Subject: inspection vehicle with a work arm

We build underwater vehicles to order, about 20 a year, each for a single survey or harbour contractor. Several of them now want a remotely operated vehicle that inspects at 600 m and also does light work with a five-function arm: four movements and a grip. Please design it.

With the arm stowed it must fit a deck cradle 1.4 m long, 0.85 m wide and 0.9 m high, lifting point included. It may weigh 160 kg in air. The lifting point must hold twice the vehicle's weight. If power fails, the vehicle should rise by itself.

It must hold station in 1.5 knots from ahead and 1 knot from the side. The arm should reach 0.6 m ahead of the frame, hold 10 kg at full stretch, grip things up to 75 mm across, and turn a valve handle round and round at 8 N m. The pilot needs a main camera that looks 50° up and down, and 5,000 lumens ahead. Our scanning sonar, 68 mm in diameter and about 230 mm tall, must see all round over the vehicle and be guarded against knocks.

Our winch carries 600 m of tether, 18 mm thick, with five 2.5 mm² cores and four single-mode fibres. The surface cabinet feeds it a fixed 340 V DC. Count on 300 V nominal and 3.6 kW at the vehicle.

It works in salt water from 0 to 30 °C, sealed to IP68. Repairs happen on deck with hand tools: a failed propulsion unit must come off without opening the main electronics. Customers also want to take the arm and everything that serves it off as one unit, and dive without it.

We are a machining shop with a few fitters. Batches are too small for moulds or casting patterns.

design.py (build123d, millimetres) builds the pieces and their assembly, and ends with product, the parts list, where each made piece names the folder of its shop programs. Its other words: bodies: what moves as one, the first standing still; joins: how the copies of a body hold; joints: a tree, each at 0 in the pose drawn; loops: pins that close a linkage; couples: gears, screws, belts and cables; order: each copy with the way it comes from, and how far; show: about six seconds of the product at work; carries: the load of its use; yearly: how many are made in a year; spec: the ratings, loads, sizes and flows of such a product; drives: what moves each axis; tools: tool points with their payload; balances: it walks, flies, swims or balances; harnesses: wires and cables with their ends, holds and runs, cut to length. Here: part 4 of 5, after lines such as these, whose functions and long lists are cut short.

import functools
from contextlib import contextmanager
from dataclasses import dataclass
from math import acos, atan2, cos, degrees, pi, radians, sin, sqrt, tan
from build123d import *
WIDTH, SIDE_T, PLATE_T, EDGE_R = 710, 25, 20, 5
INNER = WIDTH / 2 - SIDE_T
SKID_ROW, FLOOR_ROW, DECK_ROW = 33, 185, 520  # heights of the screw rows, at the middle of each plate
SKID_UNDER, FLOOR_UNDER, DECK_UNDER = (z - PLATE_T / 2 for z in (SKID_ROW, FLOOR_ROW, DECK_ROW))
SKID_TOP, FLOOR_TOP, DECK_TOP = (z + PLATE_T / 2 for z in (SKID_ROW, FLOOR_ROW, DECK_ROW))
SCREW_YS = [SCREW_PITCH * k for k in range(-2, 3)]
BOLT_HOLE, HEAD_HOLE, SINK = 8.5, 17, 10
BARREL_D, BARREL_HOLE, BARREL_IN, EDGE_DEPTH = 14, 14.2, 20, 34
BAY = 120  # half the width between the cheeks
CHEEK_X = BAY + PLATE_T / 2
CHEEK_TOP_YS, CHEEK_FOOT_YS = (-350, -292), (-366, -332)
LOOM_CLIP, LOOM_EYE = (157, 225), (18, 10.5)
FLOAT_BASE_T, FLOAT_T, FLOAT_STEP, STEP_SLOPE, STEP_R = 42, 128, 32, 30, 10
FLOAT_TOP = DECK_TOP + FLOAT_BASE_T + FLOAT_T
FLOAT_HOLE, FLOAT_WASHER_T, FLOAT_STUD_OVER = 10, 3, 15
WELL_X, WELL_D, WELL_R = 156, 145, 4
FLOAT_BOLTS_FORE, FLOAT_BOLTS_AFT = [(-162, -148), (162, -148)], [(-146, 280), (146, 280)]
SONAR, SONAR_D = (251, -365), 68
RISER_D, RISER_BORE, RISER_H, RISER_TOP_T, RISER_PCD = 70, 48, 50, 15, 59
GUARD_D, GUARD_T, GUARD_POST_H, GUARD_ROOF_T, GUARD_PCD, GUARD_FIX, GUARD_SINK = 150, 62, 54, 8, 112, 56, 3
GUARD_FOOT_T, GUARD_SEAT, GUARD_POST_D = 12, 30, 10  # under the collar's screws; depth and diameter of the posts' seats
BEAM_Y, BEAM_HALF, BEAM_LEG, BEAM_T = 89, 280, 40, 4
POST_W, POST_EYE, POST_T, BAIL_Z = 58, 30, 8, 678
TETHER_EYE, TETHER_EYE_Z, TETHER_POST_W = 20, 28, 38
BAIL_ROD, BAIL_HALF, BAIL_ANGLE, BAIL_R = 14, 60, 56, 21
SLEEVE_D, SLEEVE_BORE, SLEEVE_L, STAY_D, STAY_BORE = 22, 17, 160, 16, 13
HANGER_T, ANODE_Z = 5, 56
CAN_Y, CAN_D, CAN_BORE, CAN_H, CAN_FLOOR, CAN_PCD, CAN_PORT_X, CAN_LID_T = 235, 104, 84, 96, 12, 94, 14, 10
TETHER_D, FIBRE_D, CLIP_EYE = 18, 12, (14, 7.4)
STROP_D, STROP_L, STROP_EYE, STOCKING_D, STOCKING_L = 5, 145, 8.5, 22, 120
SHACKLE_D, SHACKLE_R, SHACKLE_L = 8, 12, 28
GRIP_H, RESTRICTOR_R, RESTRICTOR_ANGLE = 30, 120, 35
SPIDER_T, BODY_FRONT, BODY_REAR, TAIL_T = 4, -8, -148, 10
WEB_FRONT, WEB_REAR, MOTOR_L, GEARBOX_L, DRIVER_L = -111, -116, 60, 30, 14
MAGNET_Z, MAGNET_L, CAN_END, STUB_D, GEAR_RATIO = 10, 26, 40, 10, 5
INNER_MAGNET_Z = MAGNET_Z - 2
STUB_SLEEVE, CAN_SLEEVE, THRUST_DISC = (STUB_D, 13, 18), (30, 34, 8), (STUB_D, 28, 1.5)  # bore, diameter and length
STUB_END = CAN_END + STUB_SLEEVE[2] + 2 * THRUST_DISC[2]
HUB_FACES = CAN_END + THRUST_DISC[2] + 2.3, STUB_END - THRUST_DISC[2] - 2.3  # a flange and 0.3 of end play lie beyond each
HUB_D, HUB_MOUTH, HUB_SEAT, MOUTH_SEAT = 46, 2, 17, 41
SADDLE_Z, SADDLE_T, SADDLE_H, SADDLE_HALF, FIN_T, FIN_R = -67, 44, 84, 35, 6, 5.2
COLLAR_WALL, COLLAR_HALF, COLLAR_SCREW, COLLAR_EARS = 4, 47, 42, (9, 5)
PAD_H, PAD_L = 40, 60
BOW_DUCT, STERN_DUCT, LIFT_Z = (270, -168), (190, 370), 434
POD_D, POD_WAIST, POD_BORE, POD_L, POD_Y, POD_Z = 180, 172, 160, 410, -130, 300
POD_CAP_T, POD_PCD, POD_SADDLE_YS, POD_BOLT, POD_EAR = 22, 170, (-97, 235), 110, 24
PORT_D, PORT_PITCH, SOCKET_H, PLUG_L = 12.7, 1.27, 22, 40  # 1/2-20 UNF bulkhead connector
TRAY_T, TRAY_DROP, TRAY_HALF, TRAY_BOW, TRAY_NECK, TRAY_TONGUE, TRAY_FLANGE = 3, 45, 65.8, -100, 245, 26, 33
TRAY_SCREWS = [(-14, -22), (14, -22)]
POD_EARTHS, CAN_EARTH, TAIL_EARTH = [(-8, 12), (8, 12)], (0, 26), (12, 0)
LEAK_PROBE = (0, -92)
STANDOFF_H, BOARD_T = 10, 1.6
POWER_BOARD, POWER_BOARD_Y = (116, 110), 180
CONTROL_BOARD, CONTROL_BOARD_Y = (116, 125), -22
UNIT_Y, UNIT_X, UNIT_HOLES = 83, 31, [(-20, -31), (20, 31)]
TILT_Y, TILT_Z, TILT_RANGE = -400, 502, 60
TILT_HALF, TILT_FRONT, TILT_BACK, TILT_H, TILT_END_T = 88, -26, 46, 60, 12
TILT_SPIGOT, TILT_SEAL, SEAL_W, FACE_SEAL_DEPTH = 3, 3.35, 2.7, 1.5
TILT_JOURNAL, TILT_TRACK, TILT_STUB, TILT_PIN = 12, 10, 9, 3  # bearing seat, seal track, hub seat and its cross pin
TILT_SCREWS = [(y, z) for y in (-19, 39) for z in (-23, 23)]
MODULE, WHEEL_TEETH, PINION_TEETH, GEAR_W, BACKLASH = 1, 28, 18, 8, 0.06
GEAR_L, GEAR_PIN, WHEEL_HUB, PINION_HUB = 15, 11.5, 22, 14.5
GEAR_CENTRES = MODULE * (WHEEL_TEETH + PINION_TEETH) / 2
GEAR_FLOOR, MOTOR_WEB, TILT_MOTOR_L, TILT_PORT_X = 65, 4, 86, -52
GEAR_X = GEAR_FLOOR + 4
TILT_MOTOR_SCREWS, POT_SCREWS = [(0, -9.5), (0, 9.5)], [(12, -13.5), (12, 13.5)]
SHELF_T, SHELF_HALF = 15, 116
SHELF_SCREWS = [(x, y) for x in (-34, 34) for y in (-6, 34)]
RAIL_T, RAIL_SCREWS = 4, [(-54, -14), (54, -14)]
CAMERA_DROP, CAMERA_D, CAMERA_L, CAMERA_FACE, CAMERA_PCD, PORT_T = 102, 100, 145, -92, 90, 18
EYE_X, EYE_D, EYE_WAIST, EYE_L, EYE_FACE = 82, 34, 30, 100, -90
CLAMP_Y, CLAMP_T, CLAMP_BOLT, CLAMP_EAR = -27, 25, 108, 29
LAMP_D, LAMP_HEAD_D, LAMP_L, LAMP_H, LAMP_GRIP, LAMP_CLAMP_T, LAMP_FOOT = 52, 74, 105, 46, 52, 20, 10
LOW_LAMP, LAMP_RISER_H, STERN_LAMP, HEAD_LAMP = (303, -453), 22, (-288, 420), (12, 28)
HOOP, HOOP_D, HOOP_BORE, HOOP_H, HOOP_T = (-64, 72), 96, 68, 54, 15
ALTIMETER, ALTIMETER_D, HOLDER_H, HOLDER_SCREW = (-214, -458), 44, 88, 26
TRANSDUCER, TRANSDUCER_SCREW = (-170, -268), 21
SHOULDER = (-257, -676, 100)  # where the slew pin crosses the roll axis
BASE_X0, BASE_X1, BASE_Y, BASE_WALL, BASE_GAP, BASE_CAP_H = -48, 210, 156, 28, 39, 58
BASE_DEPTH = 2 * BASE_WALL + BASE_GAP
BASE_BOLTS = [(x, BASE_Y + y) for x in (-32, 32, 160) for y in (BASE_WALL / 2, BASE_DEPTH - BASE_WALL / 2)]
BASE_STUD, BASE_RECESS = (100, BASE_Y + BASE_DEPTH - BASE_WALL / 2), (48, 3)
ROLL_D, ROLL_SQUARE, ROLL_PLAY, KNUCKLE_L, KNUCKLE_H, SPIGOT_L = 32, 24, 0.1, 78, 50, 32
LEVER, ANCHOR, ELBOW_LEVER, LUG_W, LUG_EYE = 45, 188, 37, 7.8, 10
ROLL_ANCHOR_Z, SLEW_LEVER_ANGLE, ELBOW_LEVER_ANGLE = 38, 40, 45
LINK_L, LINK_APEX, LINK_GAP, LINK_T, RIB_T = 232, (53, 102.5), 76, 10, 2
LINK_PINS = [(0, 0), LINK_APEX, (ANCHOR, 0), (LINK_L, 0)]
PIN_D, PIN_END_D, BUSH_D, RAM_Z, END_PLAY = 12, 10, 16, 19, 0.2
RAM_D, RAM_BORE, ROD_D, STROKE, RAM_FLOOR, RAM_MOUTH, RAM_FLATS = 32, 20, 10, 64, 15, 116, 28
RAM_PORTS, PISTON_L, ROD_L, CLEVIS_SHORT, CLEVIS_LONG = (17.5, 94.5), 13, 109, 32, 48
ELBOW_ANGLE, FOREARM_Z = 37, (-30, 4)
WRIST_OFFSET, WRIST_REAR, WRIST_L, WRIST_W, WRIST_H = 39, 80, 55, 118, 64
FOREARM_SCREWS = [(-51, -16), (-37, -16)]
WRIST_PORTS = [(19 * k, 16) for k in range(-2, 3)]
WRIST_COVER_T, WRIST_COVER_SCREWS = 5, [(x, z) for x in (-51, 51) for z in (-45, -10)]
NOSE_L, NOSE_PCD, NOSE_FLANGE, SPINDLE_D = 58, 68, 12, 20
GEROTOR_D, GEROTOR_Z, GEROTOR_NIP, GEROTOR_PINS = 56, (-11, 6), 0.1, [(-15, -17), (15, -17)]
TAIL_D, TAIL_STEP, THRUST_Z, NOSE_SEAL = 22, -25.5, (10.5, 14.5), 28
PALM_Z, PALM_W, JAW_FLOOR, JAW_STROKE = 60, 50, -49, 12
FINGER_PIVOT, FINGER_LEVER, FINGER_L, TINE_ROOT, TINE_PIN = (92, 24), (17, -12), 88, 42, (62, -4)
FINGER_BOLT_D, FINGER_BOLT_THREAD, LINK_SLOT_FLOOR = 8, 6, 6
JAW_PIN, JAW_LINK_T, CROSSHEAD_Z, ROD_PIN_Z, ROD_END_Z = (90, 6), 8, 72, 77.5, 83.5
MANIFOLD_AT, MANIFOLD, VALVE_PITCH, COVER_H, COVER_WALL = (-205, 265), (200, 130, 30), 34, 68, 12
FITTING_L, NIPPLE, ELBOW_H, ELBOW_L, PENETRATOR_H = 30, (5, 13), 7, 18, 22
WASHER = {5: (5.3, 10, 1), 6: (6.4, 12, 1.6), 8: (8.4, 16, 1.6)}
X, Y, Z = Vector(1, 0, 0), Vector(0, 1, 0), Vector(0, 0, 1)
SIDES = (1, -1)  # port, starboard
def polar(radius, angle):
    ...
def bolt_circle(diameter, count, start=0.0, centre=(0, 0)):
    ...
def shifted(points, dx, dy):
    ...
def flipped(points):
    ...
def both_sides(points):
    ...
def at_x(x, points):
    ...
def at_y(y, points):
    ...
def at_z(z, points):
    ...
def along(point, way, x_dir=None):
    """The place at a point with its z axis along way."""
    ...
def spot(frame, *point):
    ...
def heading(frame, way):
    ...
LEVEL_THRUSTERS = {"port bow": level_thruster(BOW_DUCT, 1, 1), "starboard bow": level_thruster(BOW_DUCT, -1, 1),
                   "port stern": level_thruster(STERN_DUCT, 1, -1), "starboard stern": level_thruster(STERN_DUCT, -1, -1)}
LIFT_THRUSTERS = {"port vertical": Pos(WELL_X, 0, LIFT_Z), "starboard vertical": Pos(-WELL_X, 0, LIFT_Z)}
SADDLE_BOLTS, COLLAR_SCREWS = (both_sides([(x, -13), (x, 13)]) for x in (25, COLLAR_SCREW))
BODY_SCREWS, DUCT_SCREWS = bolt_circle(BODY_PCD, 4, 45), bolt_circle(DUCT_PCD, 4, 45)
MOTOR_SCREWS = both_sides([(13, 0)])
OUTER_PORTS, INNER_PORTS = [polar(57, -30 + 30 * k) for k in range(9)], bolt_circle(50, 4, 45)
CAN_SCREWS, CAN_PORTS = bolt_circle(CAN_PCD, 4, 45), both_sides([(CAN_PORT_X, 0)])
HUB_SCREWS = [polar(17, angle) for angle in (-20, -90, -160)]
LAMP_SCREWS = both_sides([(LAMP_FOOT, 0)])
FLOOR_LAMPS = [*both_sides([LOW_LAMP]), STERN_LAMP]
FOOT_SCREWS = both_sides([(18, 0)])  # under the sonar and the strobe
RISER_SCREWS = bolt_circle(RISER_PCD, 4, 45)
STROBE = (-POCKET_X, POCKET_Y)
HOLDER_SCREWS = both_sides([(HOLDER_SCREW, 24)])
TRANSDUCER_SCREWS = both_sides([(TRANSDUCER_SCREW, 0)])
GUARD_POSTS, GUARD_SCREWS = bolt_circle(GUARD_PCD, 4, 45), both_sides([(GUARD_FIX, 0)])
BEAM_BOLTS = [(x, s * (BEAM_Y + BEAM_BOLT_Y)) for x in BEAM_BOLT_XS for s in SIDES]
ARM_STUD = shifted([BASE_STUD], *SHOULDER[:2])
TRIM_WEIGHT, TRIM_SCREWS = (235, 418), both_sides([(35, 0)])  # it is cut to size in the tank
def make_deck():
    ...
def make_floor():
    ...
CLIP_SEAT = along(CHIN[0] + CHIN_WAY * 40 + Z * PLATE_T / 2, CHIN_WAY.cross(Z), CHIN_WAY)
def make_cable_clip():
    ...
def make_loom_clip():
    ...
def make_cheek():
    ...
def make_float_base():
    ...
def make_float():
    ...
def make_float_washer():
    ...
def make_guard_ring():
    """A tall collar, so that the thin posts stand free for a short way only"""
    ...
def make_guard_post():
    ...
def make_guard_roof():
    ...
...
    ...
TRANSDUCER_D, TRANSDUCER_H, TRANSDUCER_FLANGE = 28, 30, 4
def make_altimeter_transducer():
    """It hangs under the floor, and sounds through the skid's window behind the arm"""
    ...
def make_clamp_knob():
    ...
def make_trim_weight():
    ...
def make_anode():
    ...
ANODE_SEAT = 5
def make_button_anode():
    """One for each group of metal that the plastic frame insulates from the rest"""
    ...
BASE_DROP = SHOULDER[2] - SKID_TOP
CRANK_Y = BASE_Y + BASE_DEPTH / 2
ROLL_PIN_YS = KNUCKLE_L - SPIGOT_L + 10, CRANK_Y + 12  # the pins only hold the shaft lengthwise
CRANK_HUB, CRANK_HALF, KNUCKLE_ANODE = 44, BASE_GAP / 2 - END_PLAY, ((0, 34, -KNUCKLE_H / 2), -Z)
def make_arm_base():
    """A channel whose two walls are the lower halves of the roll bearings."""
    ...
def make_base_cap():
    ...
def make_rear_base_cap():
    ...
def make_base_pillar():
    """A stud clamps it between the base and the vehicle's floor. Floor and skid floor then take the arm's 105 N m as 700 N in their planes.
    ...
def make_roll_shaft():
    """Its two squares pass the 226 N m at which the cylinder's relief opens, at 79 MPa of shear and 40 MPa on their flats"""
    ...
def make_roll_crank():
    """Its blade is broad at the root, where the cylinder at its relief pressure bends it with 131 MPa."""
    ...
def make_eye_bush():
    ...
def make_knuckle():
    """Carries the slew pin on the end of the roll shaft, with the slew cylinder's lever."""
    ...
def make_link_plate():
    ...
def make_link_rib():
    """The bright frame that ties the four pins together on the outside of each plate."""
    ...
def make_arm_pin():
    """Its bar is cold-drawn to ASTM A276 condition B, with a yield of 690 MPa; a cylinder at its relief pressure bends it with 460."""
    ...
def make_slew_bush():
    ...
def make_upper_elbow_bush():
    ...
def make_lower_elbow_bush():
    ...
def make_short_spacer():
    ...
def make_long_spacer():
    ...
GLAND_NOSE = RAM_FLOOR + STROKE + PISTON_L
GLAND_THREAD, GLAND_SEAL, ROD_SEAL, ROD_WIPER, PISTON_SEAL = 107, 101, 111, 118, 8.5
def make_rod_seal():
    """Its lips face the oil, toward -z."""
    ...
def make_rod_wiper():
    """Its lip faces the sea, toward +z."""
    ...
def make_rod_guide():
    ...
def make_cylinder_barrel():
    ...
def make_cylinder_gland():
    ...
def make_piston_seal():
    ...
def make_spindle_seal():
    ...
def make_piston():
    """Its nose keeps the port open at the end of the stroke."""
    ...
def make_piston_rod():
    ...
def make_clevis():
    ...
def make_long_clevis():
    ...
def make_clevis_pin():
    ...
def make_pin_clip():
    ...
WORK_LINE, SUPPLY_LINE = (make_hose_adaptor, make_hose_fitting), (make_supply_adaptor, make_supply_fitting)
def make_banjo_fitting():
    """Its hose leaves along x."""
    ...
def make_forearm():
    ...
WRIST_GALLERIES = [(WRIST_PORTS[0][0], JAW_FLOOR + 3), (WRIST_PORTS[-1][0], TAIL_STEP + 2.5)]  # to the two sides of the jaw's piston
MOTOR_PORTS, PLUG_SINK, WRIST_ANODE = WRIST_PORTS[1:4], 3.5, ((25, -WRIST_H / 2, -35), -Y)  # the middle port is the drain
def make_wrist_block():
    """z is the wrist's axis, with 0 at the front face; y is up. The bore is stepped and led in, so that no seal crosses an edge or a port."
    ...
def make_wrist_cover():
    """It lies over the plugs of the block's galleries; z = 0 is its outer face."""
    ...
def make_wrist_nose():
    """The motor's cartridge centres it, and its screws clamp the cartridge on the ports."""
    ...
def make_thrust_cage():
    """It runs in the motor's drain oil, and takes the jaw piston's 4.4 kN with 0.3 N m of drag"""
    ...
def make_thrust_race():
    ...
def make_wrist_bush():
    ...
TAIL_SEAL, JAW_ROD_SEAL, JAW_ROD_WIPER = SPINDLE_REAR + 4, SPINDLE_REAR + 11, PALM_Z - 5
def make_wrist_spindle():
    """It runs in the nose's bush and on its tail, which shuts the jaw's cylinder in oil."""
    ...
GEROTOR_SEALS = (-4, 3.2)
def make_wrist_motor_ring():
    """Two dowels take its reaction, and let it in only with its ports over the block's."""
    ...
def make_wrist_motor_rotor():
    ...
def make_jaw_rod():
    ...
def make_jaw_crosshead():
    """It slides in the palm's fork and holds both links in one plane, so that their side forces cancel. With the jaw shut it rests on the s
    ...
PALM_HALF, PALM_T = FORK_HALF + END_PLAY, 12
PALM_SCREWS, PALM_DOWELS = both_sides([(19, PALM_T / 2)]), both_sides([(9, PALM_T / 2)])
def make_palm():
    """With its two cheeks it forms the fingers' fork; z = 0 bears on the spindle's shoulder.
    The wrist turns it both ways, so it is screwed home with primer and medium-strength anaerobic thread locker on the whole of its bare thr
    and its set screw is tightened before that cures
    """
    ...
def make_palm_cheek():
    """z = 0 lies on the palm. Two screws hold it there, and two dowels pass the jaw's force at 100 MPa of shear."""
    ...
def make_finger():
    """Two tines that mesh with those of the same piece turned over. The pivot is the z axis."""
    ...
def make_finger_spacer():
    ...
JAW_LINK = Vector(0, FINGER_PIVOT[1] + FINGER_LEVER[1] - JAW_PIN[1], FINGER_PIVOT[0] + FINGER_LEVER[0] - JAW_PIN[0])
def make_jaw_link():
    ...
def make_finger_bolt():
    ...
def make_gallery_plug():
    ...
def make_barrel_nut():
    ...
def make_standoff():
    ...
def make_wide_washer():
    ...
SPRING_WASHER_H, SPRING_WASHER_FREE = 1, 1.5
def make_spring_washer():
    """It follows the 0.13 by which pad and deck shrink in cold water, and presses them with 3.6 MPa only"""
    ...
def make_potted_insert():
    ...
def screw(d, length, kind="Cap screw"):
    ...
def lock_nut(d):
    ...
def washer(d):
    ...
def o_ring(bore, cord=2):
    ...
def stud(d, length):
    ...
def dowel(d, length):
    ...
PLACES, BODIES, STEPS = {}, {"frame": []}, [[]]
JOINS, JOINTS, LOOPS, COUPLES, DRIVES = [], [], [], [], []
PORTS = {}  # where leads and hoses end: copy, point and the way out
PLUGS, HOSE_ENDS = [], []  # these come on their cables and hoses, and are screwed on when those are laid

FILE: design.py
@dataclass
class Bench:
    """Puts copies in place one step after another, in the coordinates of a sub-assembly."""
    frame: Location
    body: str = "frame"

    def on(self, body):
        return Bench(self.frame, body)

    def moved(self, place, body=None):
        return Bench(self.frame * place, body or self.body)

    def point(self, *point):
        return [round(v, 3) for v in spot(self.frame, *point)]

    def way(self, way):
        return [round(v, 6) for v in heading(self.frame, way)]

    def copy(self, what, place=Location()):
        name = getattr(what, "piece", what)
        PLACES.setdefault(name, []).append(self.frame * place)
        BODIES.setdefault(self.body, []).append(f"{name}-{len(PLACES[name])}")
        return BODIES[self.body][-1]

    def step(self, copies, way, travel):
        STEPS[-1].append({"put": copies, "from": self.way(way), "travel": travel})
        return copies

    def by_way_of(self, *moves):
        """Gives the last step several straight moves, from its place outward."""
        STEPS[-1][-1] = {"put": STEPS[-1][-1]["put"], "path": [self.way(move) for move in moves]}

    def put(self, what, place=Location(), way=Z, travel=60):
        return self.step([self.copy(what, place)], way, travel)[0]

    def put_all(self, what, places, way, travel=40):
        return self.step([self.copy(what, place) for place in places], way, travel)

    def fit(self, what, points, way, travel=30):
        """Copies that stand on those points and face along way, as nuts, washers and fittings do."""
        return self.put_all(what, [along(p, way) for p in points], way, travel)

    def washers(self, d, points, way):
        """Gives the points on their faces."""
        self.fit(washer(d), points, way, 24)
        return [Vector(p) + way * WASHER[d][2] for p in points]

    def screws(self, d, length, points, way, kind="Cap screw"):
        self.fit(screw(d, length, kind), points, way, length + 3)

    def washer_screws(self, d, length, points, way, kind="Cap screw"):
        self.screws(d, length, self.washers(d, points, way), way, kind)

    def bolts(self, d, length, points, way, grip, under=("head", "nut")):
        """Screws with lock nuts, and washers under what bears on plastics."""
        ends = [Vector(p) - way * grip for p in points]
        self.screws(d, length, self.washers(d, points, way) if "head" in under else points, way)
        self.fit(lock_nut(d), self.washers(d, ends, -way) if "nut" in under else ends, -way, length - grip + 2)

    def seal(self, bore, z, cord=2):
        return self.put(o_ring(bore, cord), Pos(0, 0, z), -Z, 30)

    def port(self, name, copy, point, way):
        PORTS[name] = {"on": copy, "at": self.point(*point), "out": self.way(way)}

    def socket(self, name, point, way, kind=SIGNAL):
        """A bulkhead connector: its mouth outside and its leads inside."""
        copy, = self.fit(kind[0], [point], way, 16)
        self.port(name + " leads", copy, Vector(point) - way * 12, -way)
        PLUGS.append((self, name, kind[1], Vector(point) + way * SOCKET_H, way, PLUG_L))

    def earth(self, name, point, way, d=4, length=8):
        """An earth screw in a face that looks down, on a spot left bare of anodising. Its ring terminal leaves along way."""
        copy, = self.fit(screw(d, length), [Vector(point) - Z * 0.8], -Z, 11)
        self.port(name, copy, point, way)
        PORTS[name]["row"] = self.way(-Z)

    def hose_end(self, name, point, way, kind=WORK_LINE):
        self.fit(kind[0], [point], way, 9)
        HOSE_ENDS.append((self, name, kind[1], Vector(point) + way * NIPPLE[1], way, FITTING_L - NIPPLE[1]))

    def banjo(self, name, point, way, out):
        self.port(name, self.put(make_banjo_fitting, along(point, way, out), way), Vector(point) + way * ELBOW_H + out * ELBOW_L, out)

    def anode(self, point, way, d=5, length=12):
        self.fit(make_button_anode, [point], way, 12)
        self.screws(d, length, [Vector(point) + way * ANODE_SEAT], way)

    def joint(self, name, parent, point, axis, kind="hinge", **more):
        JOINTS.append({"name": name, "type": kind, "on": parent, "moves": self.body, "at": self.point(*point), "axis": self.way(axis), **more})

    def loop(self, other, point, axis):
        LOOPS.append({"between": [self.body, other], "at": self.point(*point), "axis": self.way(axis)})

    @contextmanager
    def group(self, name, way, travel):
        """What is built aside, and then brought in along way."""
        STEPS.append([])
        yield
        steps = STEPS.pop()
        STEPS[-1].append({"group": name, "steps": steps})
        self.step(["@" + name], way, travel)


SWUNG_OUT = {"slew": -90}
ORIGIN, FLIP = (0, 0, 0), Rot(180, 0, 0)
world = Bench(Location())
head = Bench(Pos(0, TILT_Y, TILT_Z), "camera head")
shoulder = Bench(Pos(*SHOULDER), "shoulder")
link = shoulder.on("link")
forearm = link.moved(Pos(LINK_L, 0, 0) * Rot(0, 0, ELBOW_ANGLE), "forearm")
wrist = forearm.moved(along((WRIST_REAR + WRIST_L, WRIST_OFFSET, 0), X, Y))
pack = world.moved(Pos(*MANIFOLD_AT, SKID_TOP))
tray = world.moved(Pos(0, 0, POD_Z - TRAY_DROP))
SHACKLE_RISE = TETHER_EYE / 2 + sqrt((SHACKLE_R - SHACKLE_D / 2) ** 2 - (POST_T / 2) ** 2)  # its bow bears on the top of the eye
shackle = world.moved(Pos(0, BEAM_Y - POST_T / 2, BAIL_Z + TETHER_EYE_Z + SHACKLE_RISE) * Rot(0, 0, 90))


def join(first, second, how):
    JOINS.append([first, second, how])


def connect(ends):
    for bench, name, maker, point, way, length in ends:
        copy, = bench.fit(maker, [point], way, 60 if maker in (make_signal_plug, make_tilt_plug) else 12)
        bench.port(name, copy, point + way * length, way)


def drive(joint, by, rated, peak, speed, **more):
    """A cylinder is rated pulling at its shortest lever."""
    DRIVES.append({"joint": joint, "by": by, "rated": rated, "peak": peak, "speed": speed, **more})


def build_thruster(name, place):
    """The gearbox turns the propeller in step with it, by a magnetic coupling through the wall of the barrier can."""
    at = Bench(place)
    rotor, propeller = at.on(f"{name} rotor"), at.on(f"{name} propeller")
    motor, gearbox = Pos(0, 0, WEB_FRONT), Pos(0, 0, WEB_FRONT + MOTOR_L)
    at.put(make_thruster_housing)
    with at.group(f"{name} drive", Z, 150):
        stator, armature = at.step([at.copy(make_motor_stator, motor), rotor.copy(make_motor_rotor, motor)], Z, 10)
        sun = rotor.put(make_gearbox_sun, gearbox, Z, 20)
        with at.group(f"{name} gearbox", Z, 20):  # the carrier's back stands on an anvil while the magnet rotor is pressed on
            case, carrier = at.step([at.copy(make_gearbox_ring, gearbox), propeller.copy(make_gearbox_carrier, gearbox)], Z, 20)
            inner = propeller.put(make_inner_magnet_rotor, Pos(0, 0, INNER_MAGNET_Z))
    driver = at.put(make_thruster_driver, Pos(0, 0, WEB_REAR), -Z)
    at.screws(4, 25, at_z(WEB_REAR - DRIVER_L, MOTOR_SCREWS), -Z)
    with at.group(f"{name} barrier", Z, 70):
        can = at.put(make_barrier_can)
        at.seal(42.5, BODY_FRONT - 6.5)
    at.put(make_duct_spider, Pos(0, 0, -SPIDER_T), Z, 70)
    at.screws(3, 16, at_z(0, BODY_SCREWS), Z)
    tail = at.moved(Pos(0, 0, BODY_REAR) * FLIP)
    with tail.group(f"{name} tail", Z, 30):
        tail.put(make_tail_cap)
        tail.seal(42.5, -6.5)
        tail.earth(name + " earth", (*TAIL_EARTH, 0), Vector(-0.6, 0.8, 0), 3, 5)
        gland = tail.put(make_penetrator, Pos(0, 0, TAIL_T))
    tail.screws(3, 12, at_z(TAIL_T - 4, BODY_SCREWS), Z)
    join(at.put(make_can_sleeve, travel=70), can, "glue")
    at.put(make_thrust_disc, Pos(0, 0, CAN_END))
    at.put(make_stub_sleeve, Pos(0, 0, CAN_END + THRUST_DISC[2]))
    with at.group(f"{name} propeller", Z, 70):
        hub = propeller.put(make_propeller)
        for z, way in zip(HUB_FACES, (-Z, Z)):
            join(propeller.put(make_propeller_bush, along((0, 0, z), -way), way), hub, "press")
        outer = propeller.put(make_outer_magnet_ring, Pos(0, 0, MAGNET_Z), -Z)
        join(propeller.put(make_hub_bush, Pos(0, 0, HUB_MOUTH), -Z), hub, "press")
    at.put(make_thrust_disc, Pos(0, 0, STUB_END - THRUST_DISC[2]))
    at.put(make_hub_cap, Pos(0, 0, STUB_END))
    at.screws(5, 12, [(0, 0, STUB_END + 4)], Z)
    at.put(make_duct, travel=80)
    at.screws(4, 12, at_z(-SPIDER_T, DUCT_SCREWS), -Z, "Button screw")
    for pair in ((case, stator, "glue"), (sun, armature, "press"), (inner, carrier, "press"), (outer, hub, "glue")):
        join(*pair)
    propeller.joint(name, "frame", (0, 0, CAN_END + 10), Z)
    rotor.joint(rotor.body, "frame", (0, 0, WEB_FRONT + MOTOR_L / 2), Z)
    COUPLES.append({"follows": rotor.body, "drive": name, "ratio": GEAR_RATIO, "between": [sun, carrier], "unit": True})
    drive(name, [stator, armature], 1.4, 2.8, 2200 * 6)
    at.port(name, driver, (0, 0, WEB_REAR - DRIVER_L), -Z)
    tail.port(name + " gland", gland, (0, 0, TAIL_T + 7), Z)
    PORTS[name + " strip"] = {"at": tail.point(*ORIGIN), "along": tail.way(-Z)}


def fit_saddle(name, at):
    with at.group(f"{name} saddle", -Y, 60):
        at.put(make_thruster_saddle)
        at.anode(*FIN_ANODE)


def mount_thruster(name, place, *moves):
    """Clamps a thruster in its saddle."""
    at = Bench(place * Pos(0, 0, SADDLE_Z))
    with at.group(f"{name} thruster", -Y, 260):
        build_thruster(name, place)
    if moves:
        at.by_way_of(*moves)
    at.put(make_thruster_clamp, way=-Y, travel=35)
    at.screws(5, 16, at_y(-COLLAR_EARS[1], COLLAR_SCREWS), -Y)


STERN_SOCKETS = ["port bow", "port vertical", "port stern", "pump", "tether", None, "starboard stern", "starboard vertical", "starboard bow"]
BOW_SOCKETS = ["stern lamp", "starboard lamp", "altimeter", "starboard camera", "head lamp", "port camera", "sonar", "port lamp", "valves",
               "tilt", "main camera", None, "fibre"]


def pod_end(at, maker, names, ports, kind, other):
    at.put(maker)
    for z in POD_SEALS:
        at.seal(154, z, 3.5)
    for name, port in zip(names, ports):
        if name:
            at.socket("pod " + name, (*port, POD_CAP_T), Z, {"fibre": OPTICAL, "tether": FEED_INLET, "tilt": TILT_SIGNAL}.get(name, kind))
        else:
            at.port(other.piece, at.put(other, Pos(*port, POD_CAP_T)), (*port, POD_CAP_T - 12), -Z)


def build_pod():
    stern, bow = world.moved(along((0, POD_Y + POD_L, POD_Z), Y, -X)), world.moved(along((0, POD_Y, POD_Z), -Y, X))
    world.put(make_pod_tube, along((0, POD_Y, POD_Z), Y, X))
    with stern.group("stern cap with tray", Z, POD_L):
        pod_end(stern, make_pod_stern_cap, STERN_SOCKETS, flipped(OUTER_PORTS[::-1]), POWER, make_vent_plug)
        for name, point, way in zip(("board earth", "pod earth"), POD_EARTHS, (-X, X)):
            stern.earth(name, (*point, 0), way)
        stern.anode(*POD_ANODE)
        with tray.group("tray", -Y, 40):
            plate = tray.put(make_tray)
            for standoff in tray.put_all(make_standoff, [Pos(x, y) for x, y in TRAY_STANDOFFS], -Z):
                join(standoff, plate, "press")
            tray.put_all(make_heat_shoe, [along((0, UNIT_Y, TRAY_DROP), -Y * side, X * side) for side in SIDES], -Z)
            tray.screws(3, 10, at_z(TRAY_T - 0.04, TRAY_SHOE_SCREWS), Z, "Countersunk screw")
            tray.port("leak probe", tray.put(make_leak_probe, Pos(*LEAK_PROBE, TRAY_T)), (*LEAK_PROBE, TRAY_T + PROBE_HEAD), Z)
            tray.put(make_power_board, Pos(0, POWER_BOARD_Y, STANDOFF_H))
            tray.put(make_control_board, Pos(0, CONTROL_BOARD_Y, STANDOFF_H))
            tray.screws(3, 6, at_z(STANDOFF_H + BOARD_T, TRAY_STANDOFFS), Z)
            for side, maker in zip(SIDES, (make_multiplexer, make_converter)):
                unit = tray.put(maker, Pos(side * UNIT_X, UNIT_Y, TRAY_T))
                for name, y in (("fore", -18), ("aft", 18)):
                    tray.port(f"{maker.piece} {name}", unit, (side * UNIT_X, UNIT_Y + y, TRAY_T + UNIT_H), Z)
            tray.screws(3, 6, at_z(TRAY_T + 3, TRAY_UNIT_SCREWS), Z)
        stern.screws(5, 12, at_z(-TRAY_T, TRAY_SCREWS), -Z)
        stern.by_way_of(-Z * 36, Y * 120)
    with bow.group("bow cap", Z, 50):
        pod_end(bow, make_pod_bow_cap, BOW_SOCKETS, flipped((OUTER_PORTS + INNER_PORTS)[::-1]), SIGNAL, make_depth_sensor)
    for end in (stern, bow):
        end.screws(5, 30, at_z(POD_CAP_T, bolt_circle(POD_PCD, 6)), Z)


def fit_lamp(at, name, clamp):
    """Slides a lamp into its clamp and draws the slit shut."""
    face = Pos(0, 0, LAMP_GRIP)
    lamp, *_ = at.step([at.copy(part, face) for part in (make_lamp, make_lamp_reflector, make_lamp_emitter)], Z, 70)
    at.bolts(5, 40, [(PINCH_HALF, PINCH_Y + 6, 0)], X, 2 * PINCH_HALF)
    join(clamp, lamp, "clamp")
    at.port(name, lamp, (0, 0, LAMP_GRIP - LAMP_L), -Z)


def build_tilt_unit():
    fixed, motor_shaft = head.on("frame"), head.on("tilt pinion")
    motor = along((GEAR_FLOOR - MOTOR_WEB, GEAR_CENTRES, 0), X, Y)
    head.put(make_tilt_body)
    mesh = Rot(0, 0, 180 / PINION_TEETH)
    case, output = head.step([head.copy(make_tilt_motor, motor), motor_shaft.copy(make_tilt_motor_shaft, motor * mesh)], -X, 175)
    head.screws(3, 8, at_x(GEAR_FLOOR, shifted(TILT_MOTOR_SCREWS, GEAR_CENTRES, 0)), X)
    gear = motor_shaft.moved(along((GEAR_X, GEAR_CENTRES, 0), X, Y) * mesh)
    with gear.group("tilt pinion", Z, 60):
        pinion = gear.put(make_tilt_pinion)
        gear.screws(4, 5, [(2.5 + 5, 0, GEAR_PIN)], X, "Set screw")
    with head.group("tilt shaft", X, 220):
        shaft = fixed.put(make_tilt_shaft, along(ORIGIN, X, Y))
        wheel = fixed.put(make_tilt_wheel, along((GEAR_X, 0, 0), X, Y), X)
        join(fixed.put(dowel(4, 20), along((GEAR_X + GEAR_PIN, -10, 0), Y), -Y), wheel, "press")
    pot = along((-GEAR_FLOOR, 0, 0), -X, Y)
    pot_case, pot_rotor = head.step([head.copy(make_tilt_potentiometer, pot), fixed.copy(make_potentiometer_rotor, pot)], -X, 60)
    head.screws(3, 8, at_x(-GEAR_FLOOR - 2, POT_SCREWS), -X)
    for pair in ((wheel, shaft), (pot_rotor, shaft)):
        join(*pair, "press")
    head.socket("tilt", (TILT_PORT_X, TILT_BACK, 0), Y, TILT_SIGNAL)
    for side in SIDES:
        end = head.moved(along((side * TILT_HALF, 0, 0), X * side, Y))
        seat = end.moved(Pos(0, 0, -TILT_SPIGOT))
        end.put(make_tilt_gasket, Pos(0, 0, -FACE_SEAL_DEPTH / 2))
        with end.group(f"tilt end {side}", Z, 50):
            plate = end.put(make_tilt_end_plate)
            outer, inner = end.step([seat.copy(make_bearing_outer_ring), seat.on("frame").copy(make_bearing_inner_ring)], -Z, 10)
            seal = end.put(make_shaft_seal, Pos(0, 0, TILT_END_T - 6))
        end.screws(4, 20, at_z(TILT_END_T, TILT_SCREWS), Z)
        hub = fixed.put(make_tilt_hub, along((side * BAY, 0, 0), -X * side, -Y * side), X * side)
        pin = fixed.put(dowel(TILT_PIN, 20), along((side * (BAY - HUB_PIN), -10, 0), Y), -Y)
        for pair in ((outer, plate), (inner, shaft), (seal, plate), (pin, hub)):
            join(*pair, "press")
    head.anode(*TILT_ANODE)
    head.port("tilt motor", case, (GEAR_FLOOR - MOTOR_WEB - TILT_MOTOR_L, GEAR_CENTRES - 4, 0), -X)
    head.port("tilt potentiometer", pot_case, (-GEAR_FLOOR - 7, 14, 0), Y)
    head.joint("tilt", "frame", ORIGIN, X, range=[-TILT_RANGE, TILT_RANGE])
    motor_shaft.joint("tilt pinion", head.body, (GEAR_FLOOR, GEAR_CENTRES, 0), X)
    COUPLES.append({"follows": "tilt pinion", "drive": "tilt", "ratio": WHEEL_TEETH / PINION_TEETH, "between": [pinion, wheel], "planet": True})
    drive("tilt", [case, output], 5.5, 6.2, 20, brake=True)  # the peak is at the bridge's limit of 0.33 A


def build_main_camera(at):
    housing = at.put(make_camera_housing)
    gland = at.put(make_penetrator, Pos(0, 0, -CAMERA_L) * FLIP, -Z)
    at.anode(*CAMERA_ANODE)
    module = at.put(make_camera_module, Pos(0, 0, CAMERA_STEP), Z, 110)
    join(module, housing, "glue")  # silicone, which can be cut for service
    with at.group("camera port", Z, 20):
        at.put(make_camera_port)
        at.seal(76.5, -5.5)
    at.put(make_camera_bezel, Pos(0, 0, PORT_T))
    at.screws(4, 30, at_z(PORT_T + 2, bolt_circle(CAMERA_PCD, 6)), Z, "Button screw")
    at.port("main camera", module, (0, 0, CAMERA_STEP), -Z)
    at.port("main camera gland", gland, (0, 0, -CAMERA_L - 7), -Z)


def build_head():
    build_tilt_unit()
    rail = head.moved(Pos(0, 0, TILT_H / 2))
    lamp = rail.moved(along((*HEAD_LAMP, RAIL_T + LAMP_H), -Y, X))
    with rail.group("lamp rail", Z, 30):
        rail.put(make_lamp_rail)
        clamp = lamp.put(make_lamp_clamp, way=Y)
        rail.screws(5, 16, at_z(0, shifted(LAMP_SCREWS, *HEAD_LAMP)), -Z, "Countersunk screw")
        fit_lamp(lamp, "head lamp", clamp)
        rail.put(make_instrument_hoop, along((*HOOP, RAIL_T + HOOP_H), -Y, X))
        rail.screws(5, 16, at_z(0, shifted(LAMP_SCREWS, *HOOP)), -Z, "Countersunk screw")
    rail.screws(5, 12, at_z(RAIL_T, RAIL_SCREWS), Z, "Button screw")
    head.put(make_camera_shelf, Pos(0, 0, -TILT_H / 2 - SHELF_T), -Z)
    head.washer_screws(5, 25, at_z(-TILT_H / 2 - SHELF_T, SHELF_SCREWS), -Z)
    clamps = along((0, CLAMP_Y, -CAMERA_DROP), -Y, X)
    head.put(make_camera_saddle, clamps, -Z)
    with head.group("main camera", -Z, 70):
        build_main_camera(head.moved(along((0, CAMERA_FACE, -CAMERA_DROP), -Y, X)))
    for side, name in zip(SIDES, ("port camera", "starboard camera")):
        eye = head.moved(along((side * EYE_X, EYE_FACE, -CAMERA_DROP), -Y, X))
        camera, _ = eye.step([eye.copy(make_small_camera), eye.copy(make_small_camera_lens)], -Y, 60)
        eye.port(name, camera, (0, 0, -EYE_L), -Z)
    head.put(make_camera_clamp, clamps, -Z)
    head.bolts(6, 120, at_z(-TILT_H / 2, both_sides([(CLAMP_BOLT, CLAMP_Y)])), Z, SHELF_T + CLAMP_H + CLAMP_EAR)


def side_barrels(row):
    world.put_all(make_barrel_nut, [Pos(side * (INNER - BARREL_IN), y, row) for side in SIDES for y in SCREW_YS], Z, 22)


def fit_sides(port, starboard, rows):
    for side, maker in zip(SIDES, (port, starboard)):
        world.put(maker, along((INNER if side > 0 else -WIDTH / 2, 0, 0), X, Y), X * side)
        world.washer_screws(8, 45, [(side * (WIDTH / 2 - SINK), y, z) for y in SCREW_YS for z in rows], X * side)


def build_floor():
    world.put(make_floor, Pos(0, 0, FLOOR_UNDER))
    side_barrels(FLOOR_ROW)
    for side in SIDES:
        world.put(make_cheek, along((side * CHEEK_X - PLATE_T / 2, 0, 0), X, Y))
        seats = [(y, FLOOR_TOP + BARREL_IN) for y in CHEEK_FOOT_YS] + [(y, DECK_UNDER - BARREL_IN) for y in CHEEK_TOP_YS]
        world.put_all(make_barrel_nut, [along(p, X * side, Z) for p in at_x(side * CHEEK_X, seats)], X * side)
    world.washer_screws(8, 40, at_z(FLOOR_UNDER + SINK, both_sides([(CHEEK_X, y) for y in CHEEK_FOOT_YS])), -Z)
    chin = world.moved(along((CHEEK_X - PLATE_T / 2, 0, 0), X, Y) * CLIP_SEAT)
    chin.port("fibre clip", chin.put(make_cable_clip), at_y(0, [CLIP_EYE])[0], Y)
    chin.screws(5, 16, [(0, 0, 2)], Z, "Button screw")
    with world.group("camera head", -Y, 200):
        build_head()
    for side in SIDES:
        world.washer_screws(5, 30, at_x(side * (BAY + PLATE_T), shifted(HUB_SCREWS, TILT_Y, TILT_Z)), X * side)
    for (x, y), name in zip(FLOOR_LAMPS, ("port lamp", "starboard lamp", "stern lamp")):
        ahead = 1 if y < 0 else -1
        lamp = world.moved(along((x, y, FLOOR_TOP + LAMP_RISER_H + LAMP_H), -Y * ahead, X * ahead))
        world.put(make_lamp_riser, Pos(x, y, FLOOR_TOP))
        clamp = lamp.put(make_lamp_clamp, way=Y)
        world.washer_screws(5, 55, at_z(FLOOR_UNDER, shifted(LAMP_SCREWS, x, y)), -Z)
        fit_lamp(lamp, name, clamp)
    for hand, place, turn in zip(("port", "starboard"), both_sides([LOOM_CLIP]), (180, 0)):
        clip = world.moved(Pos(*place, FLOOR_TOP) * Rot(0, 0, turn))
        clip.port(f"{hand} clip", clip.put(make_loom_clip), at_y(0, [LOOM_EYE])[0], Y)
        clip.bolts(5, 35, [(0, 0, 2)], Z, 2 + PLATE_T)
    world.put(make_trim_weight, Pos(*TRIM_WEIGHT, FLOOR_TOP))
    world.bolts(6, 55, at_z(FLOOR_TOP + 20, shifted(TRIM_SCREWS, *TRIM_WEIGHT)), Z, 20 + PLATE_T)
    sounder, lead = world.moved(Pos(*TRANSDUCER, FLOOR_UNDER) * FLIP), Vector(-0.6, 0.8, 0)
    sounder.port("transducer", sounder.put(make_altimeter_transducer), lead * TRANSDUCER_D / 2 + Z * 20, lead)
    sounder.bolts(5, 25, at_z(SINK - PLATE_T, TRANSDUCER_SCREWS), -Z, PLATE_T - SINK + TRANSDUCER_FLANGE, ["head"])
    rings = [along((0, y, POD_Z), Y, X) for y in POD_SADDLE_YS]
    feet = both_sides([(POD_BOLT, y) for y in POD_SADDLE_YS])
    world.put_all(make_pod_saddle, rings, Z)
    world.put_all(make_barrel_nut, [place * along(p, Z, Y) for place in rings for p in at_z(0, POD_BARRELS)], Y)
    world.washer_screws(8, 40, at_z(FLOOR_UNDER + SINK, feet), -Z)
    with world.group("pod", Z, 110):
        build_pod()
    world.put_all(make_pod_clamp, rings, Z, 110)
    world.washer_screws(8, 55, at_z(POD_Z + POD_EAR, feet), Z)


def build_load_frame():
    """Two TIG-welded halves; the after one also carries the vertical thrusters."""
    for side, post in zip(SIDES, (make_tether_post, make_lifting_post)):
        with world.group(f"load frame {side}", -Z, 230):
            beam = world.put(make_load_beam, along((0, side * BEAM_Y, DECK_UNDER), -Z, -X * side))
            parts = [world.put(post, along((0, side * BEAM_Y, BAIL_Z), -Y * side, X * side), -Y * side)]
            if side > 0:
                parts += world.put_all(make_thruster_hanger, [along((s * WELL_X, BEAM_Y, LIFT_Z + SADDLE_Z), -Y, X) for s in SIDES], -Y)
            for part in parts:
                join(part, beam, "weld")
    world.bolts(8, 30, at_z(DECK_TOP - SINK, BEAM_BOLTS), Z, PLATE_T - SINK + BEAM_T, ["head"])


def build_junction_can():
    """It stays on the tether, and is lowered through the float's spine."""
    can = world.moved(Pos(0, CAN_Y, DECK_TOP))
    lid = can.moved(Pos(0, 0, CAN_H))
    with can.group("junction can", Z, 200):
        can.put(make_junction_can)
        for name, port, kind in zip(("can fibre", "can power"), CAN_PORTS, (OPTICAL, FEED_OUTLET)):
            can.socket(name, (*port, 0), -Z, kind)
        with lid.group("junction lid", Z, 30):
            lid.put(make_junction_lid)
            lid.seal(80.5, -5.5)
            lid.anode(*LID_ANODE)
            lid.earth("can earth", (*CAN_EARTH, -10), Vector(-0.8, -0.6, 0))
            gland = lid.moved(Pos(0, 0, CAN_LID_T) * Rot(0, 0, -90))
            grip, sleeve = gland.step([gland.copy(make_tether_grip), gland.copy(make_bend_restrictor)], Z, 60)
            gland.port("tether grip", grip, (0, 0, GRIP_H / 2), Z)
            gland.moved(RESTRICTOR_TIP).port("tether restrictor", sleeve, (0, 0, -2), Z)
        lid.screws(5, 20, at_z(CAN_LID_T, CAN_SCREWS), Z)
    can.washer_screws(5, 30, at_z(-PLATE_T, CAN_SCREWS), -Z)

def build_deck():
    world.put(make_deck, Pos(0, 0, DECK_UNDER))
    side_barrels(DECK_ROW)
    build_load_frame()
    foot, strobe = (world.moved(Pos(*place, DECK_TOP)) for place in (SONAR, STROBE))
    sonar = foot.moved(Pos(0, 0, RISER_H))
    with sonar.group("sonar", Z, 30):
        sonar.step([sonar.copy(part) for part in (make_sonar, make_sonar_boot)], Z, 30)
        sonar.socket("sonar", ORIGIN, -Z)
        sonar.put(make_sonar_riser, Pos(0, 0, -RISER_H), -Z)
        sonar.washer_screws(5, 25, at_z(-RISER_TOP_T, FOOT_SCREWS), -Z)
    strobe.step([strobe.copy(part) for part in (make_strobe, make_strobe_lens, make_strobe_cap)], Z, 30)
    foot.washer_screws(5, 30, at_z(-PLATE_T, RISER_SCREWS), -Z)
    strobe.washer_screws(5, 30, at_z(-PLATE_T, FOOT_SCREWS), -Z)
    holder = world.moved(Pos(*ALTIMETER, DECK_UNDER - HOLDER_H))
    holder.put(make_altimeter_holder, way=-Z)
    holder.washer_screws(6, 25, at_z(HOLDER_H + PLATE_T - SINK, HOLDER_SCREWS), Z, "Button screw")
    altimeter = holder.put(make_altimeter, Pos(0, 0, ALTIMETER_SEAT), -Z, 70)
    for name, z in (("altimeter", -100), ("altimeter echo", -112)):
        holder.port(name, altimeter, (0, ALTIMETER_D / 2, z), Y)
    holder.fit(make_clamp_knob, [(0, -ALTIMETER_D / 2, KNOB_Z)], -Y)
    for name, place in LIFT_THRUSTERS.items():
        at = Bench(place * Pos(0, 0, SADDLE_Z))
        fit_saddle(name, at)
        at.bolts(6, 20, at_y(SADDLE_H + HANGER_T, SADDLE_BOLTS), Y, HANGER_T + FIN_T, [])
        mount_thruster(name, place, -Y * 7, -Z * 38, -Y * 93, -Z * 200)
    anodes = [(side * WELL_X, LIFT_Z + SADDLE_Z + ANODE_Z) for side in SIDES]
    world.fit(make_anode, at_y(BEAM_Y, anodes), Y)
    world.bolts(6, 30, at_y(BEAM_Y + 12, anodes), Y, 12 + HANGER_T, [])
    for name, place in LEVEL_THRUSTERS.items():
        at, seat = Bench(place * Pos(0, 0, SADDLE_Z)), SADDLE_H + PAD_H + PLATE_T - SINK
        heads = seat + WASHER[6][2] + SPRING_WASHER_H
        at.put(make_thruster_pad, along((0, SADDLE_H, 0), Y, X), -Y)
        fit_saddle(name, at)
        at.fit(make_wide_washer, at_y(seat, SADDLE_BOLTS), Y)
        at.fit(make_spring_washer, at_y(heads - SPRING_WASHER_H, SADDLE_BOLTS), Y)
        at.bolts(6, 70, at_y(heads, SADDLE_BOLTS), Y, heads - SADDLE_H + FIN_T, [])
        at.by_way_of(-Y * 14, -Z * 60, -Y * 60)
        mount_thruster(name, place)


def hang_shackle():
    """One leg is passed through the post's eye, and the bow is turned down."""
    copy = shackle.put(make_shackle)
    shackle.by_way_of(Z * (SHACKLE_R - SHACKLE_RISE), X * 45)
    STEPS[-1][-1]["turn"] = {"at": shackle.point(*ORIGIN), "axis": shackle.way(Y), "angle": -90}
    join(copy, "Tether post-1", "linked")


def fit_tether():
    """Tether and vehicle part at the shackle's pin, and at the can's two plugs and four screws."""
    build_junction_can()
    strop = shackle.moved(Pos(0, 0, SHACKLE_L) * Rot(0, 0, -90), "strop")
    strop.port("tether stocking", strop.put(make_tether_stocking), (0, STOCKING_OFFSET, STROP_L + STOCKING_L / 2), Z)
    shackle.fit(make_shackle_pin, [(SHACKLE_HALF, 0, SHACKLE_L)], X, 40)
    strop.joint("strop", "frame", ORIGIN, Y, slack=True, holds_by="load")


def fit_float():
    bail = Bench(Pos(0, 0, BAIL_Z), "bail")
    with bail.group("bail", X, 60):
        sleeve = bail.put(make_bail_sleeve, along(ORIGIN, Y))
        join(bail.put(make_lifting_bail, along((0, 0, (SLEEVE_D + BAIL_ROD) / 2), X, Y)), sleeve, "weld")
        bail.on("frame").put(make_bail_stay, along(ORIGIN, Y), Y, 170)
    world.bolts(12, 200, [(0, -BEAM_Y, BAIL_Z)], -Y, 2 * BEAM_Y, [])
    bail.joint("bail", "frame", ORIGIN, Y, range=[-57, 57], slack=True, holds_by="load")
    world.put(make_float_base, Pos(0, 0, DECK_TOP), Z, 290)
    block = world.put(make_float, Pos(0, 0, DECK_TOP + FLOAT_BASE_T), Z, 250)
    for points, top, length in ((FLOAT_BOLTS_FORE, FLOAT_TOP, 220), (FLOAT_BOLTS_AFT, FLOAT_TOP - FLOAT_STEP, 190)):
        world.fit(make_float_washer, at_z(top, points), Z)
        world.fit(stud(8, length), at_z(top + FLOAT_STUD_OVER, points), Z, length)
        world.fit(lock_nut(8), at_z(top + FLOAT_WASHER_T, points), Z)
        world.fit(lock_nut(8), world.washers(8, at_z(DECK_UNDER, points), -Z), -Z, 16)
    guard = world.moved(Pos(*SONAR, FLOAT_TOP))
    for insert in guard.fit(make_potted_insert, at_z(0, GUARD_SCREWS), Z):
        join(insert, block, "glue")
    guard.put(make_guard_ring, travel=130)
    guard.fit(washer(6), at_z(GUARD_FOOT_T, GUARD_SCREWS), Z, 90)
    guard.fit(screw(6, 25), at_z(GUARD_FOOT_T + WASHER[6][2], GUARD_SCREWS), Z, 90)
    guard.fit(make_guard_post, at_z(GUARD_T - GUARD_SEAT, GUARD_POSTS), Z, 40)
    guard.put(make_guard_roof, Pos(0, 0, GUARD_T + GUARD_POST_H))
    guard.washer_screws(5, 100, at_z(GUARD_T + GUARD_POST_H + GUARD_ROOF_T - GUARD_SINK, GUARD_POSTS), Z)


def seal_rod(at, housing, seal, wiper, guide, way):
    """Seal and wiper are folded into their grooves, and the guide bush is pressed in along way."""
    at.put(make_rod_seal, Pos(0, 0, seal), -Z, 30)
    at.put(make_rod_wiper, Pos(0, 0, wiper), Z, 30)
    join(at.put(make_rod_guide, along((0, 0, guide), way), -way, 12), housing, "press")


def build_cylinder(parent, name, anchor, lever, ports, fork, fork_length, banjos=()):
    """A cylinder between its anchor pin and a lever's eye, with its ports toward ports. Gives barrel and piston, and the bench at its fork."""
    reach = Vector(lever) - Vector(anchor)
    axis = reach.normalized()
    at = parent.moved(along(anchor, axis, ports - axis * ports.dot(axis)), f"{name} barrel")
    start = reach.length - fork_length - ROD_L
    rod = at.moved(Pos(0, 0, start), f"{name} rod")
    barrel = at.put(make_cylinder_barrel)
    with at.group(f"{name} piston", Z, 110):
        ram = rod.put(make_piston)
        rod.put(make_piston_rod, travel=20)  # anaerobic sealant locks both its threads and seals the one in the piston
        rod.put(make_piston_seal, Pos(0, 0, PISTON_SEAL), -Z, 30)
    with at.group(f"{name} gland", Z, 120):
        seal_rod(at, at.put(make_cylinder_gland), ROD_SEAL, ROD_WIPER, GLAND_NOSE, Z)
        at.seal(16.5, GLAND_SEAL)
    eye = at.moved(Pos(0, 0, reach.length), rod.body)
    eye.put(fork, travel=20)
    for k, (z, line) in enumerate(zip(RAM_PORTS, "AB")):
        mouth = Vector(RAM_FLATS / 2 + 1, 0, z)
        if banjos:
            at.banjo(f"{name} {line}", mouth, X, Z.rotate(Axis.X, banjos[k]))
        else:
            at.hose_end(f"{name} {line}", mouth, X)
    at.joint(at.body, parent.body, ORIGIN, Y, range=[-15, 15])
    rod.joint(rod.body, at.body, ORIGIN, Z, "slide", range=[round(RAM_FLOOR - start, 2), round(RAM_FLOOR + STROKE - start, 2)])
    return [barrel, ram], eye


def pin_fork(eye, lever_body, way):
    """Closes a cylinder's loop with the clevis pin, which goes in from that side."""
    side = 1 if heading(eye.frame, Y).dot(way) > 0 else -1
    eye.put(make_clevis_pin, along(ORIGIN, Y * side), Y * side, 22)
    eye.put(make_pin_clip, along((0, -8.125 * side, 0), -Y * side, -Z), Z, 10)
    eye.loop(lever_body, ORIGIN, Y)


WRIST_LINES = ["jaw A", "wrist A", "wrist drain", "wrist B", "jaw B"]


def build_wrist():
    hand, jaw = wrist.on("hand"), wrist.moved(Pos(0, 0, JAW_FLOOR), "jaw piston")
    bar = forearm.put(make_forearm)
    for maker, z, way in ((make_upper_elbow_bush, FOREARM_Z[1], Z), (make_lower_elbow_bush, FOREARM_Z[0], -Z)):
        join(forearm.put(maker, along((0, 0, z), -way), way), bar, "press")
    join(forearm.put(make_eye_bush, Pos(*polar(ELBOW_LEVER, ELBOW_LEVER_ANGLE), -RAM_Z)), bar, "press")
    block = wrist.put(make_wrist_block)
    wrist.screws(6, 60, at_z(-7, FOREARM_SCREWS), Z)
    wrist.fit(make_gallery_plug, at_y(WRIST_H / 2 - PLUG_SINK, WRIST_GALLERIES), Y)
    wrist.put(make_wrist_cover, along((0, WRIST_H / 2 + WRIST_COVER_T, 0), -Y, X), Y)
    wrist.screws(5, 16, at_y(WRIST_H / 2 + WRIST_COVER_T, WRIST_COVER_SCREWS), Y, "Countersunk screw")
    wrist.anode(*WRIST_ANODE)
    for pin in wrist.fit(dowel(5, 12), at_z(GEROTOR_Z[0] - 6, GEROTOR_PINS), Z):
        join(pin, block, "press")
    for side in SIDES:
        wrist.fit(make_gallery_plug, [(side * WRIST_W / 2, 0, z) for _, z in WRIST_GALLERIES], X * side)
    for name, port in zip(WRIST_LINES, WRIST_PORTS):
        wrist.hose_end(name, (*port, -WRIST_L), -Z)
    with wrist.group("jaw piston", Z, 70):
        ram = jaw.put(make_piston)
        rod = jaw.put(make_jaw_rod, travel=20)  # the piston turns both ways against its seal: anaerobic sealant locks and seals this thread
        jaw.put(make_piston_seal, Pos(0, 0, PISTON_SEAL), -Z, 30)
    with wrist.group("wrist spindle", Z, 130):
        spindle = hand.put(make_wrist_spindle)
        stator, rotor = wrist.step([wrist.copy(make_wrist_motor_ring), hand.copy(make_wrist_motor_rotor)], -Z, 30)
        hand.put(make_spindle_seal, Pos(0, 0, TAIL_SEAL), -Z, 30)
        seal_rod(hand, spindle, JAW_ROD_SEAL, JAW_ROD_WIPER, CROSSHEAD_Z, -Z)
        for z in GEROTOR_SEALS[::-1]:
            wrist.seal(52.5, z)
    wrist.step([hand.copy(make_thrust_cage), wrist.copy(make_thrust_race)], Z, 90)
    with wrist.group("wrist nose", Z, 100):
        nose = wrist.put(make_wrist_nose)
        wrist.seal(19.5, NOSE_SEAL)
        join(wrist.put(make_wrist_bush, along((0, 0, NOSE_L), -Z)), nose, "press")
    wrist.screws(5, 25, at_z(NOSE_FLANGE, bolt_circle(NOSE_PCD, 4, 45)), Z)
    join(rotor, spindle, "press")
    fork = hand.moved(Pos(0, 0, PALM_Z))
    with fork.group("palm", Z, 60):
        palm = fork.put(make_palm)
        for side in SIDES:
            for pin in fork.fit(dowel(4, 10), at_x(side * (PALM_HALF - 6), PALM_DOWELS), X * side):
                join(pin, palm, "press")
            fork.put(make_palm_cheek, along((side * PALM_HALF, 0, 0), X * side, Y * side), X * side)
            fork.screws(5, 16, at_x(side * PALM_W / 2, PALM_SCREWS), X * side)
    fork.screws(4, 16, [(0, 8 + 16, PALM_T / 2)], Y, "Set screw")
    halves, root = {"upper": hand, "lower": hand.moved(Rot(0, 0, 180))}, Vector(0, JAW_PIN[1], JAW_PIN[0])
    with wrist.group("jaw crosshead", Z, 50):
        crosshead = wrist.on(jaw.body).put(make_jaw_crosshead)
        for name, half in halves.items():
            half.on(f"{name} jaw link").put(make_jaw_link, along(root + X * JAW_LINK_T / 2, -X, JAW_LINK), Z, 20)
            join(half.on(jaw.body).put(dowel(5, 24), along(root - X * 12, X), X, 35), crosshead, "press")
    join(wrist.on(jaw.body).put(dowel(5, 20), along((0, -10, ROD_PIN_Z), Y), Y), rod, "press")
    hand.joint("wrist", wrist.body, (0, 0, NOSE_L / 2), Z)
    jaw.joint("jaw", hand.body, ORIGIN, Z, "slide", range=[0, JAW_STROKE])
    z, y = FINGER_PIVOT
    for name, half in halves.items():
        finger, toggle, eye = half.on(f"{name} finger"), half.on(f"{name} jaw link"), root + JAW_LINK
        tine = finger.put(make_finger, along((0, y, z), -X, Z), Y, 40)
        join(finger.put(dowel(5, 24), along(eye + X * 16.5, -X), -X, 30), tine, "press")
        join(finger.put(dowel(4, 24), along((16.5, y + TINE_PIN[1], z + TINE_PIN[0]), -X), -X, 30), tine, "press")
        half.put(make_finger_spacer, along((-8.1, y, z), -X), Y)
        half.fit(make_finger_bolt, [(-PALM_W / 2, y, z)], -X, 65)
        half.fit(lock_nut(FINGER_BOLT_THREAD), [(PALM_W / 2, y, z)], X)
        finger.joint(finger.body, hand.body, (0, y, z), -X, range=[0, 32])
        toggle.joint(toggle.body, jaw.body, root, -X, range=[0, 41])
        toggle.loop(finger.body, eye, X)
    drive("wrist", [stator, rotor], 9, 11, 120)
    drive("jaw", [block, ram], 3000, 3300, 6, brake=True)


def build_link():
    """The link is stacked on its lower plate, round the knuckle and the forearm."""
    under, over = -LINK_GAP / 2 - LINK_T, LINK_GAP / 2 + LINK_T
    link.put(make_link_plate, Pos(0, 0, under))
    link.put_all(make_arm_pin, [Pos(x, y) for x, y in LINK_PINS], Z)
    link.put(make_link_rib, Pos(0, 0, under - RIB_T), -Z)
    link.anode((ANCHOR, 0, under - RIB_T), -Z, 6, 20)
    link.washer_screws(6, 16, at_z(under - RIB_T, [pin for pin in LINK_PINS if pin != (ANCHOR, 0)]), -Z)
    link.put(make_short_spacer, Pos(*LINK_APEX, -LINK_GAP / 2), Z, 90)
    link.put(make_long_spacer, Pos(ANCHOR, 0, -LINK_GAP / 2), Z, 90)
    with link.group("forearm", Z, 100):
        build_wrist()
        lever = Vector(LINK_L, 0, -RAM_Z) + Vector(polar(ELBOW_LEVER, ELBOW_ANGLE + ELBOW_LEVER_ANGLE))
        with link.group("elbow cylinder", -X, 60):
            by, eye = build_cylinder(link, "elbow", (*LINK_APEX, -RAM_Z), lever, -Y, make_long_clevis, CLEVIS_LONG)
        pin_fork(eye, forearm.body, -Z)
    drive("elbow", by, 50, 51, 20, brake=True)
    with link.group("knuckle", Z, 100):
        knuckle = shoulder.put(make_knuckle)
        for side in SIDES:
            join(shoulder.put(make_slew_bush, along((0, 0, side * KNUCKLE_H / 2), -Z * side), Z * side), knuckle, "press")
        join(shoulder.put(make_eye_bush, Pos(*polar(LEVER, SLEW_LEVER_ANGLE), RAM_Z)), knuckle, "press")
        shoulder.anode(*KNUCKLE_ANODE)
        shaft = shoulder.put(make_roll_shaft, along(ORIGIN, Y, X), Y)
        crank = shoulder.put(make_roll_crank, along((0, CRANK_Y, 0), -Y, X), Y, 80)
        join(shoulder.put(make_eye_bush, along((0, CRANK_Y, LEVER), Y), Y), crank, "press")
        for pin in shoulder.put_all(dowel(6, 40), [along((-20, y, 0), X) for y in ROLL_PIN_YS], X, 45):
            join(pin, shaft, "press")
        with link.group("slew cylinder", X, 60):
            by, eye = build_cylinder(link, "slew", (ANCHOR, 0, RAM_Z), (*polar(LEVER, SLEW_LEVER_ANGLE), RAM_Z), -Y, make_clevis, CLEVIS_SHORT, (-20, 0))
        pin_fork(eye, shoulder.body, Z)
    drive("slew", by, 90, 97, 20, brake=True)
    link.put(make_long_spacer, Pos(*LINK_APEX, LINK_GAP / 2) * FLIP)
    link.put(make_short_spacer, Pos(ANCHOR, 0, LINK_GAP / 2) * FLIP)
    link.put(make_link_plate, Pos(0, 0, LINK_GAP / 2))
    link.put(make_link_rib, Pos(0, 0, over))
    link.washer_screws(6, 16, at_z(over + RIB_T, LINK_PINS), Z)
    link.joint("slew", shoulder.body, ORIGIN, Z, range=[-90, 0])
    forearm.joint("elbow", link.body, ORIGIN, Z, range=[-35 - ELBOW_ANGLE, 85 - ELBOW_ANGLE], after=SWUNG_OUT)


def build_arm():
    base = shoulder.on("frame")
    anchor = Vector(ANCHOR, CRANK_Y, ROLL_ANCHOR_Z)
    base.put(make_arm_base)
    with base.group("arm", Z, 80):
        build_link()
        with base.group("roll cylinder", X, 40):
            by, eye = build_cylinder(base, "roll", anchor, (0, CRANK_Y, LEVER), -Z, make_clevis, CLEVIS_SHORT, (180, 162))
        pin_fork(eye, shoulder.body, Y)
    for side, cap in zip(SIDES, (make_rear_base_cap, make_base_cap)):
        base.put(cap, along((0, CRANK_Y + side * (BASE_GAP + BASE_WALL) / 2, 0), -Y, X))
        base.put(make_short_spacer, along(anchor + Y * side * (RAM_FLATS / 2 + END_PLAY), Y * side))
    base.put(make_arm_pin, along(anchor, Y), Y, 100)
    for side in SIDES:
        base.fit(make_wide_washer, [anchor + Y * side * BASE_DEPTH / 2], Y * side, 5)
    base.screws(6, 16, [anchor - Y * (BASE_DEPTH / 2 + WASHER[6][2])], -Y)
    base.anode(anchor + Y * (BASE_DEPTH / 2 + WASHER[6][2]), Y, 6, 20)
    base.bolts(8, 150, at_z(BASE_CAP_H, BASE_BOLTS), Z, BASE_CAP_H + BASE_DROP + PLATE_T)
    base.fit(make_base_pillar, at_z(BASE_CAP_H, [BASE_STUD]), Z)
    world.fit(stud(8, 200), at_z(FLOOR_TOP + 14, ARM_STUD), Z, 200)
    world.fit(lock_nut(8), world.washers(8, at_z(SKID_UNDER, ARM_STUD), -Z), -Z, 16)
    shoulder.joint("roll", "frame", (0, CRANK_Y, 0), Y, range=[-45, 45], after=SWUNG_OUT)
    drive("roll", by, 95, 101, 20, brake=True)


ARM_FUNCTIONS = ["slew", "elbow", "wrist", "jaw", "roll"]
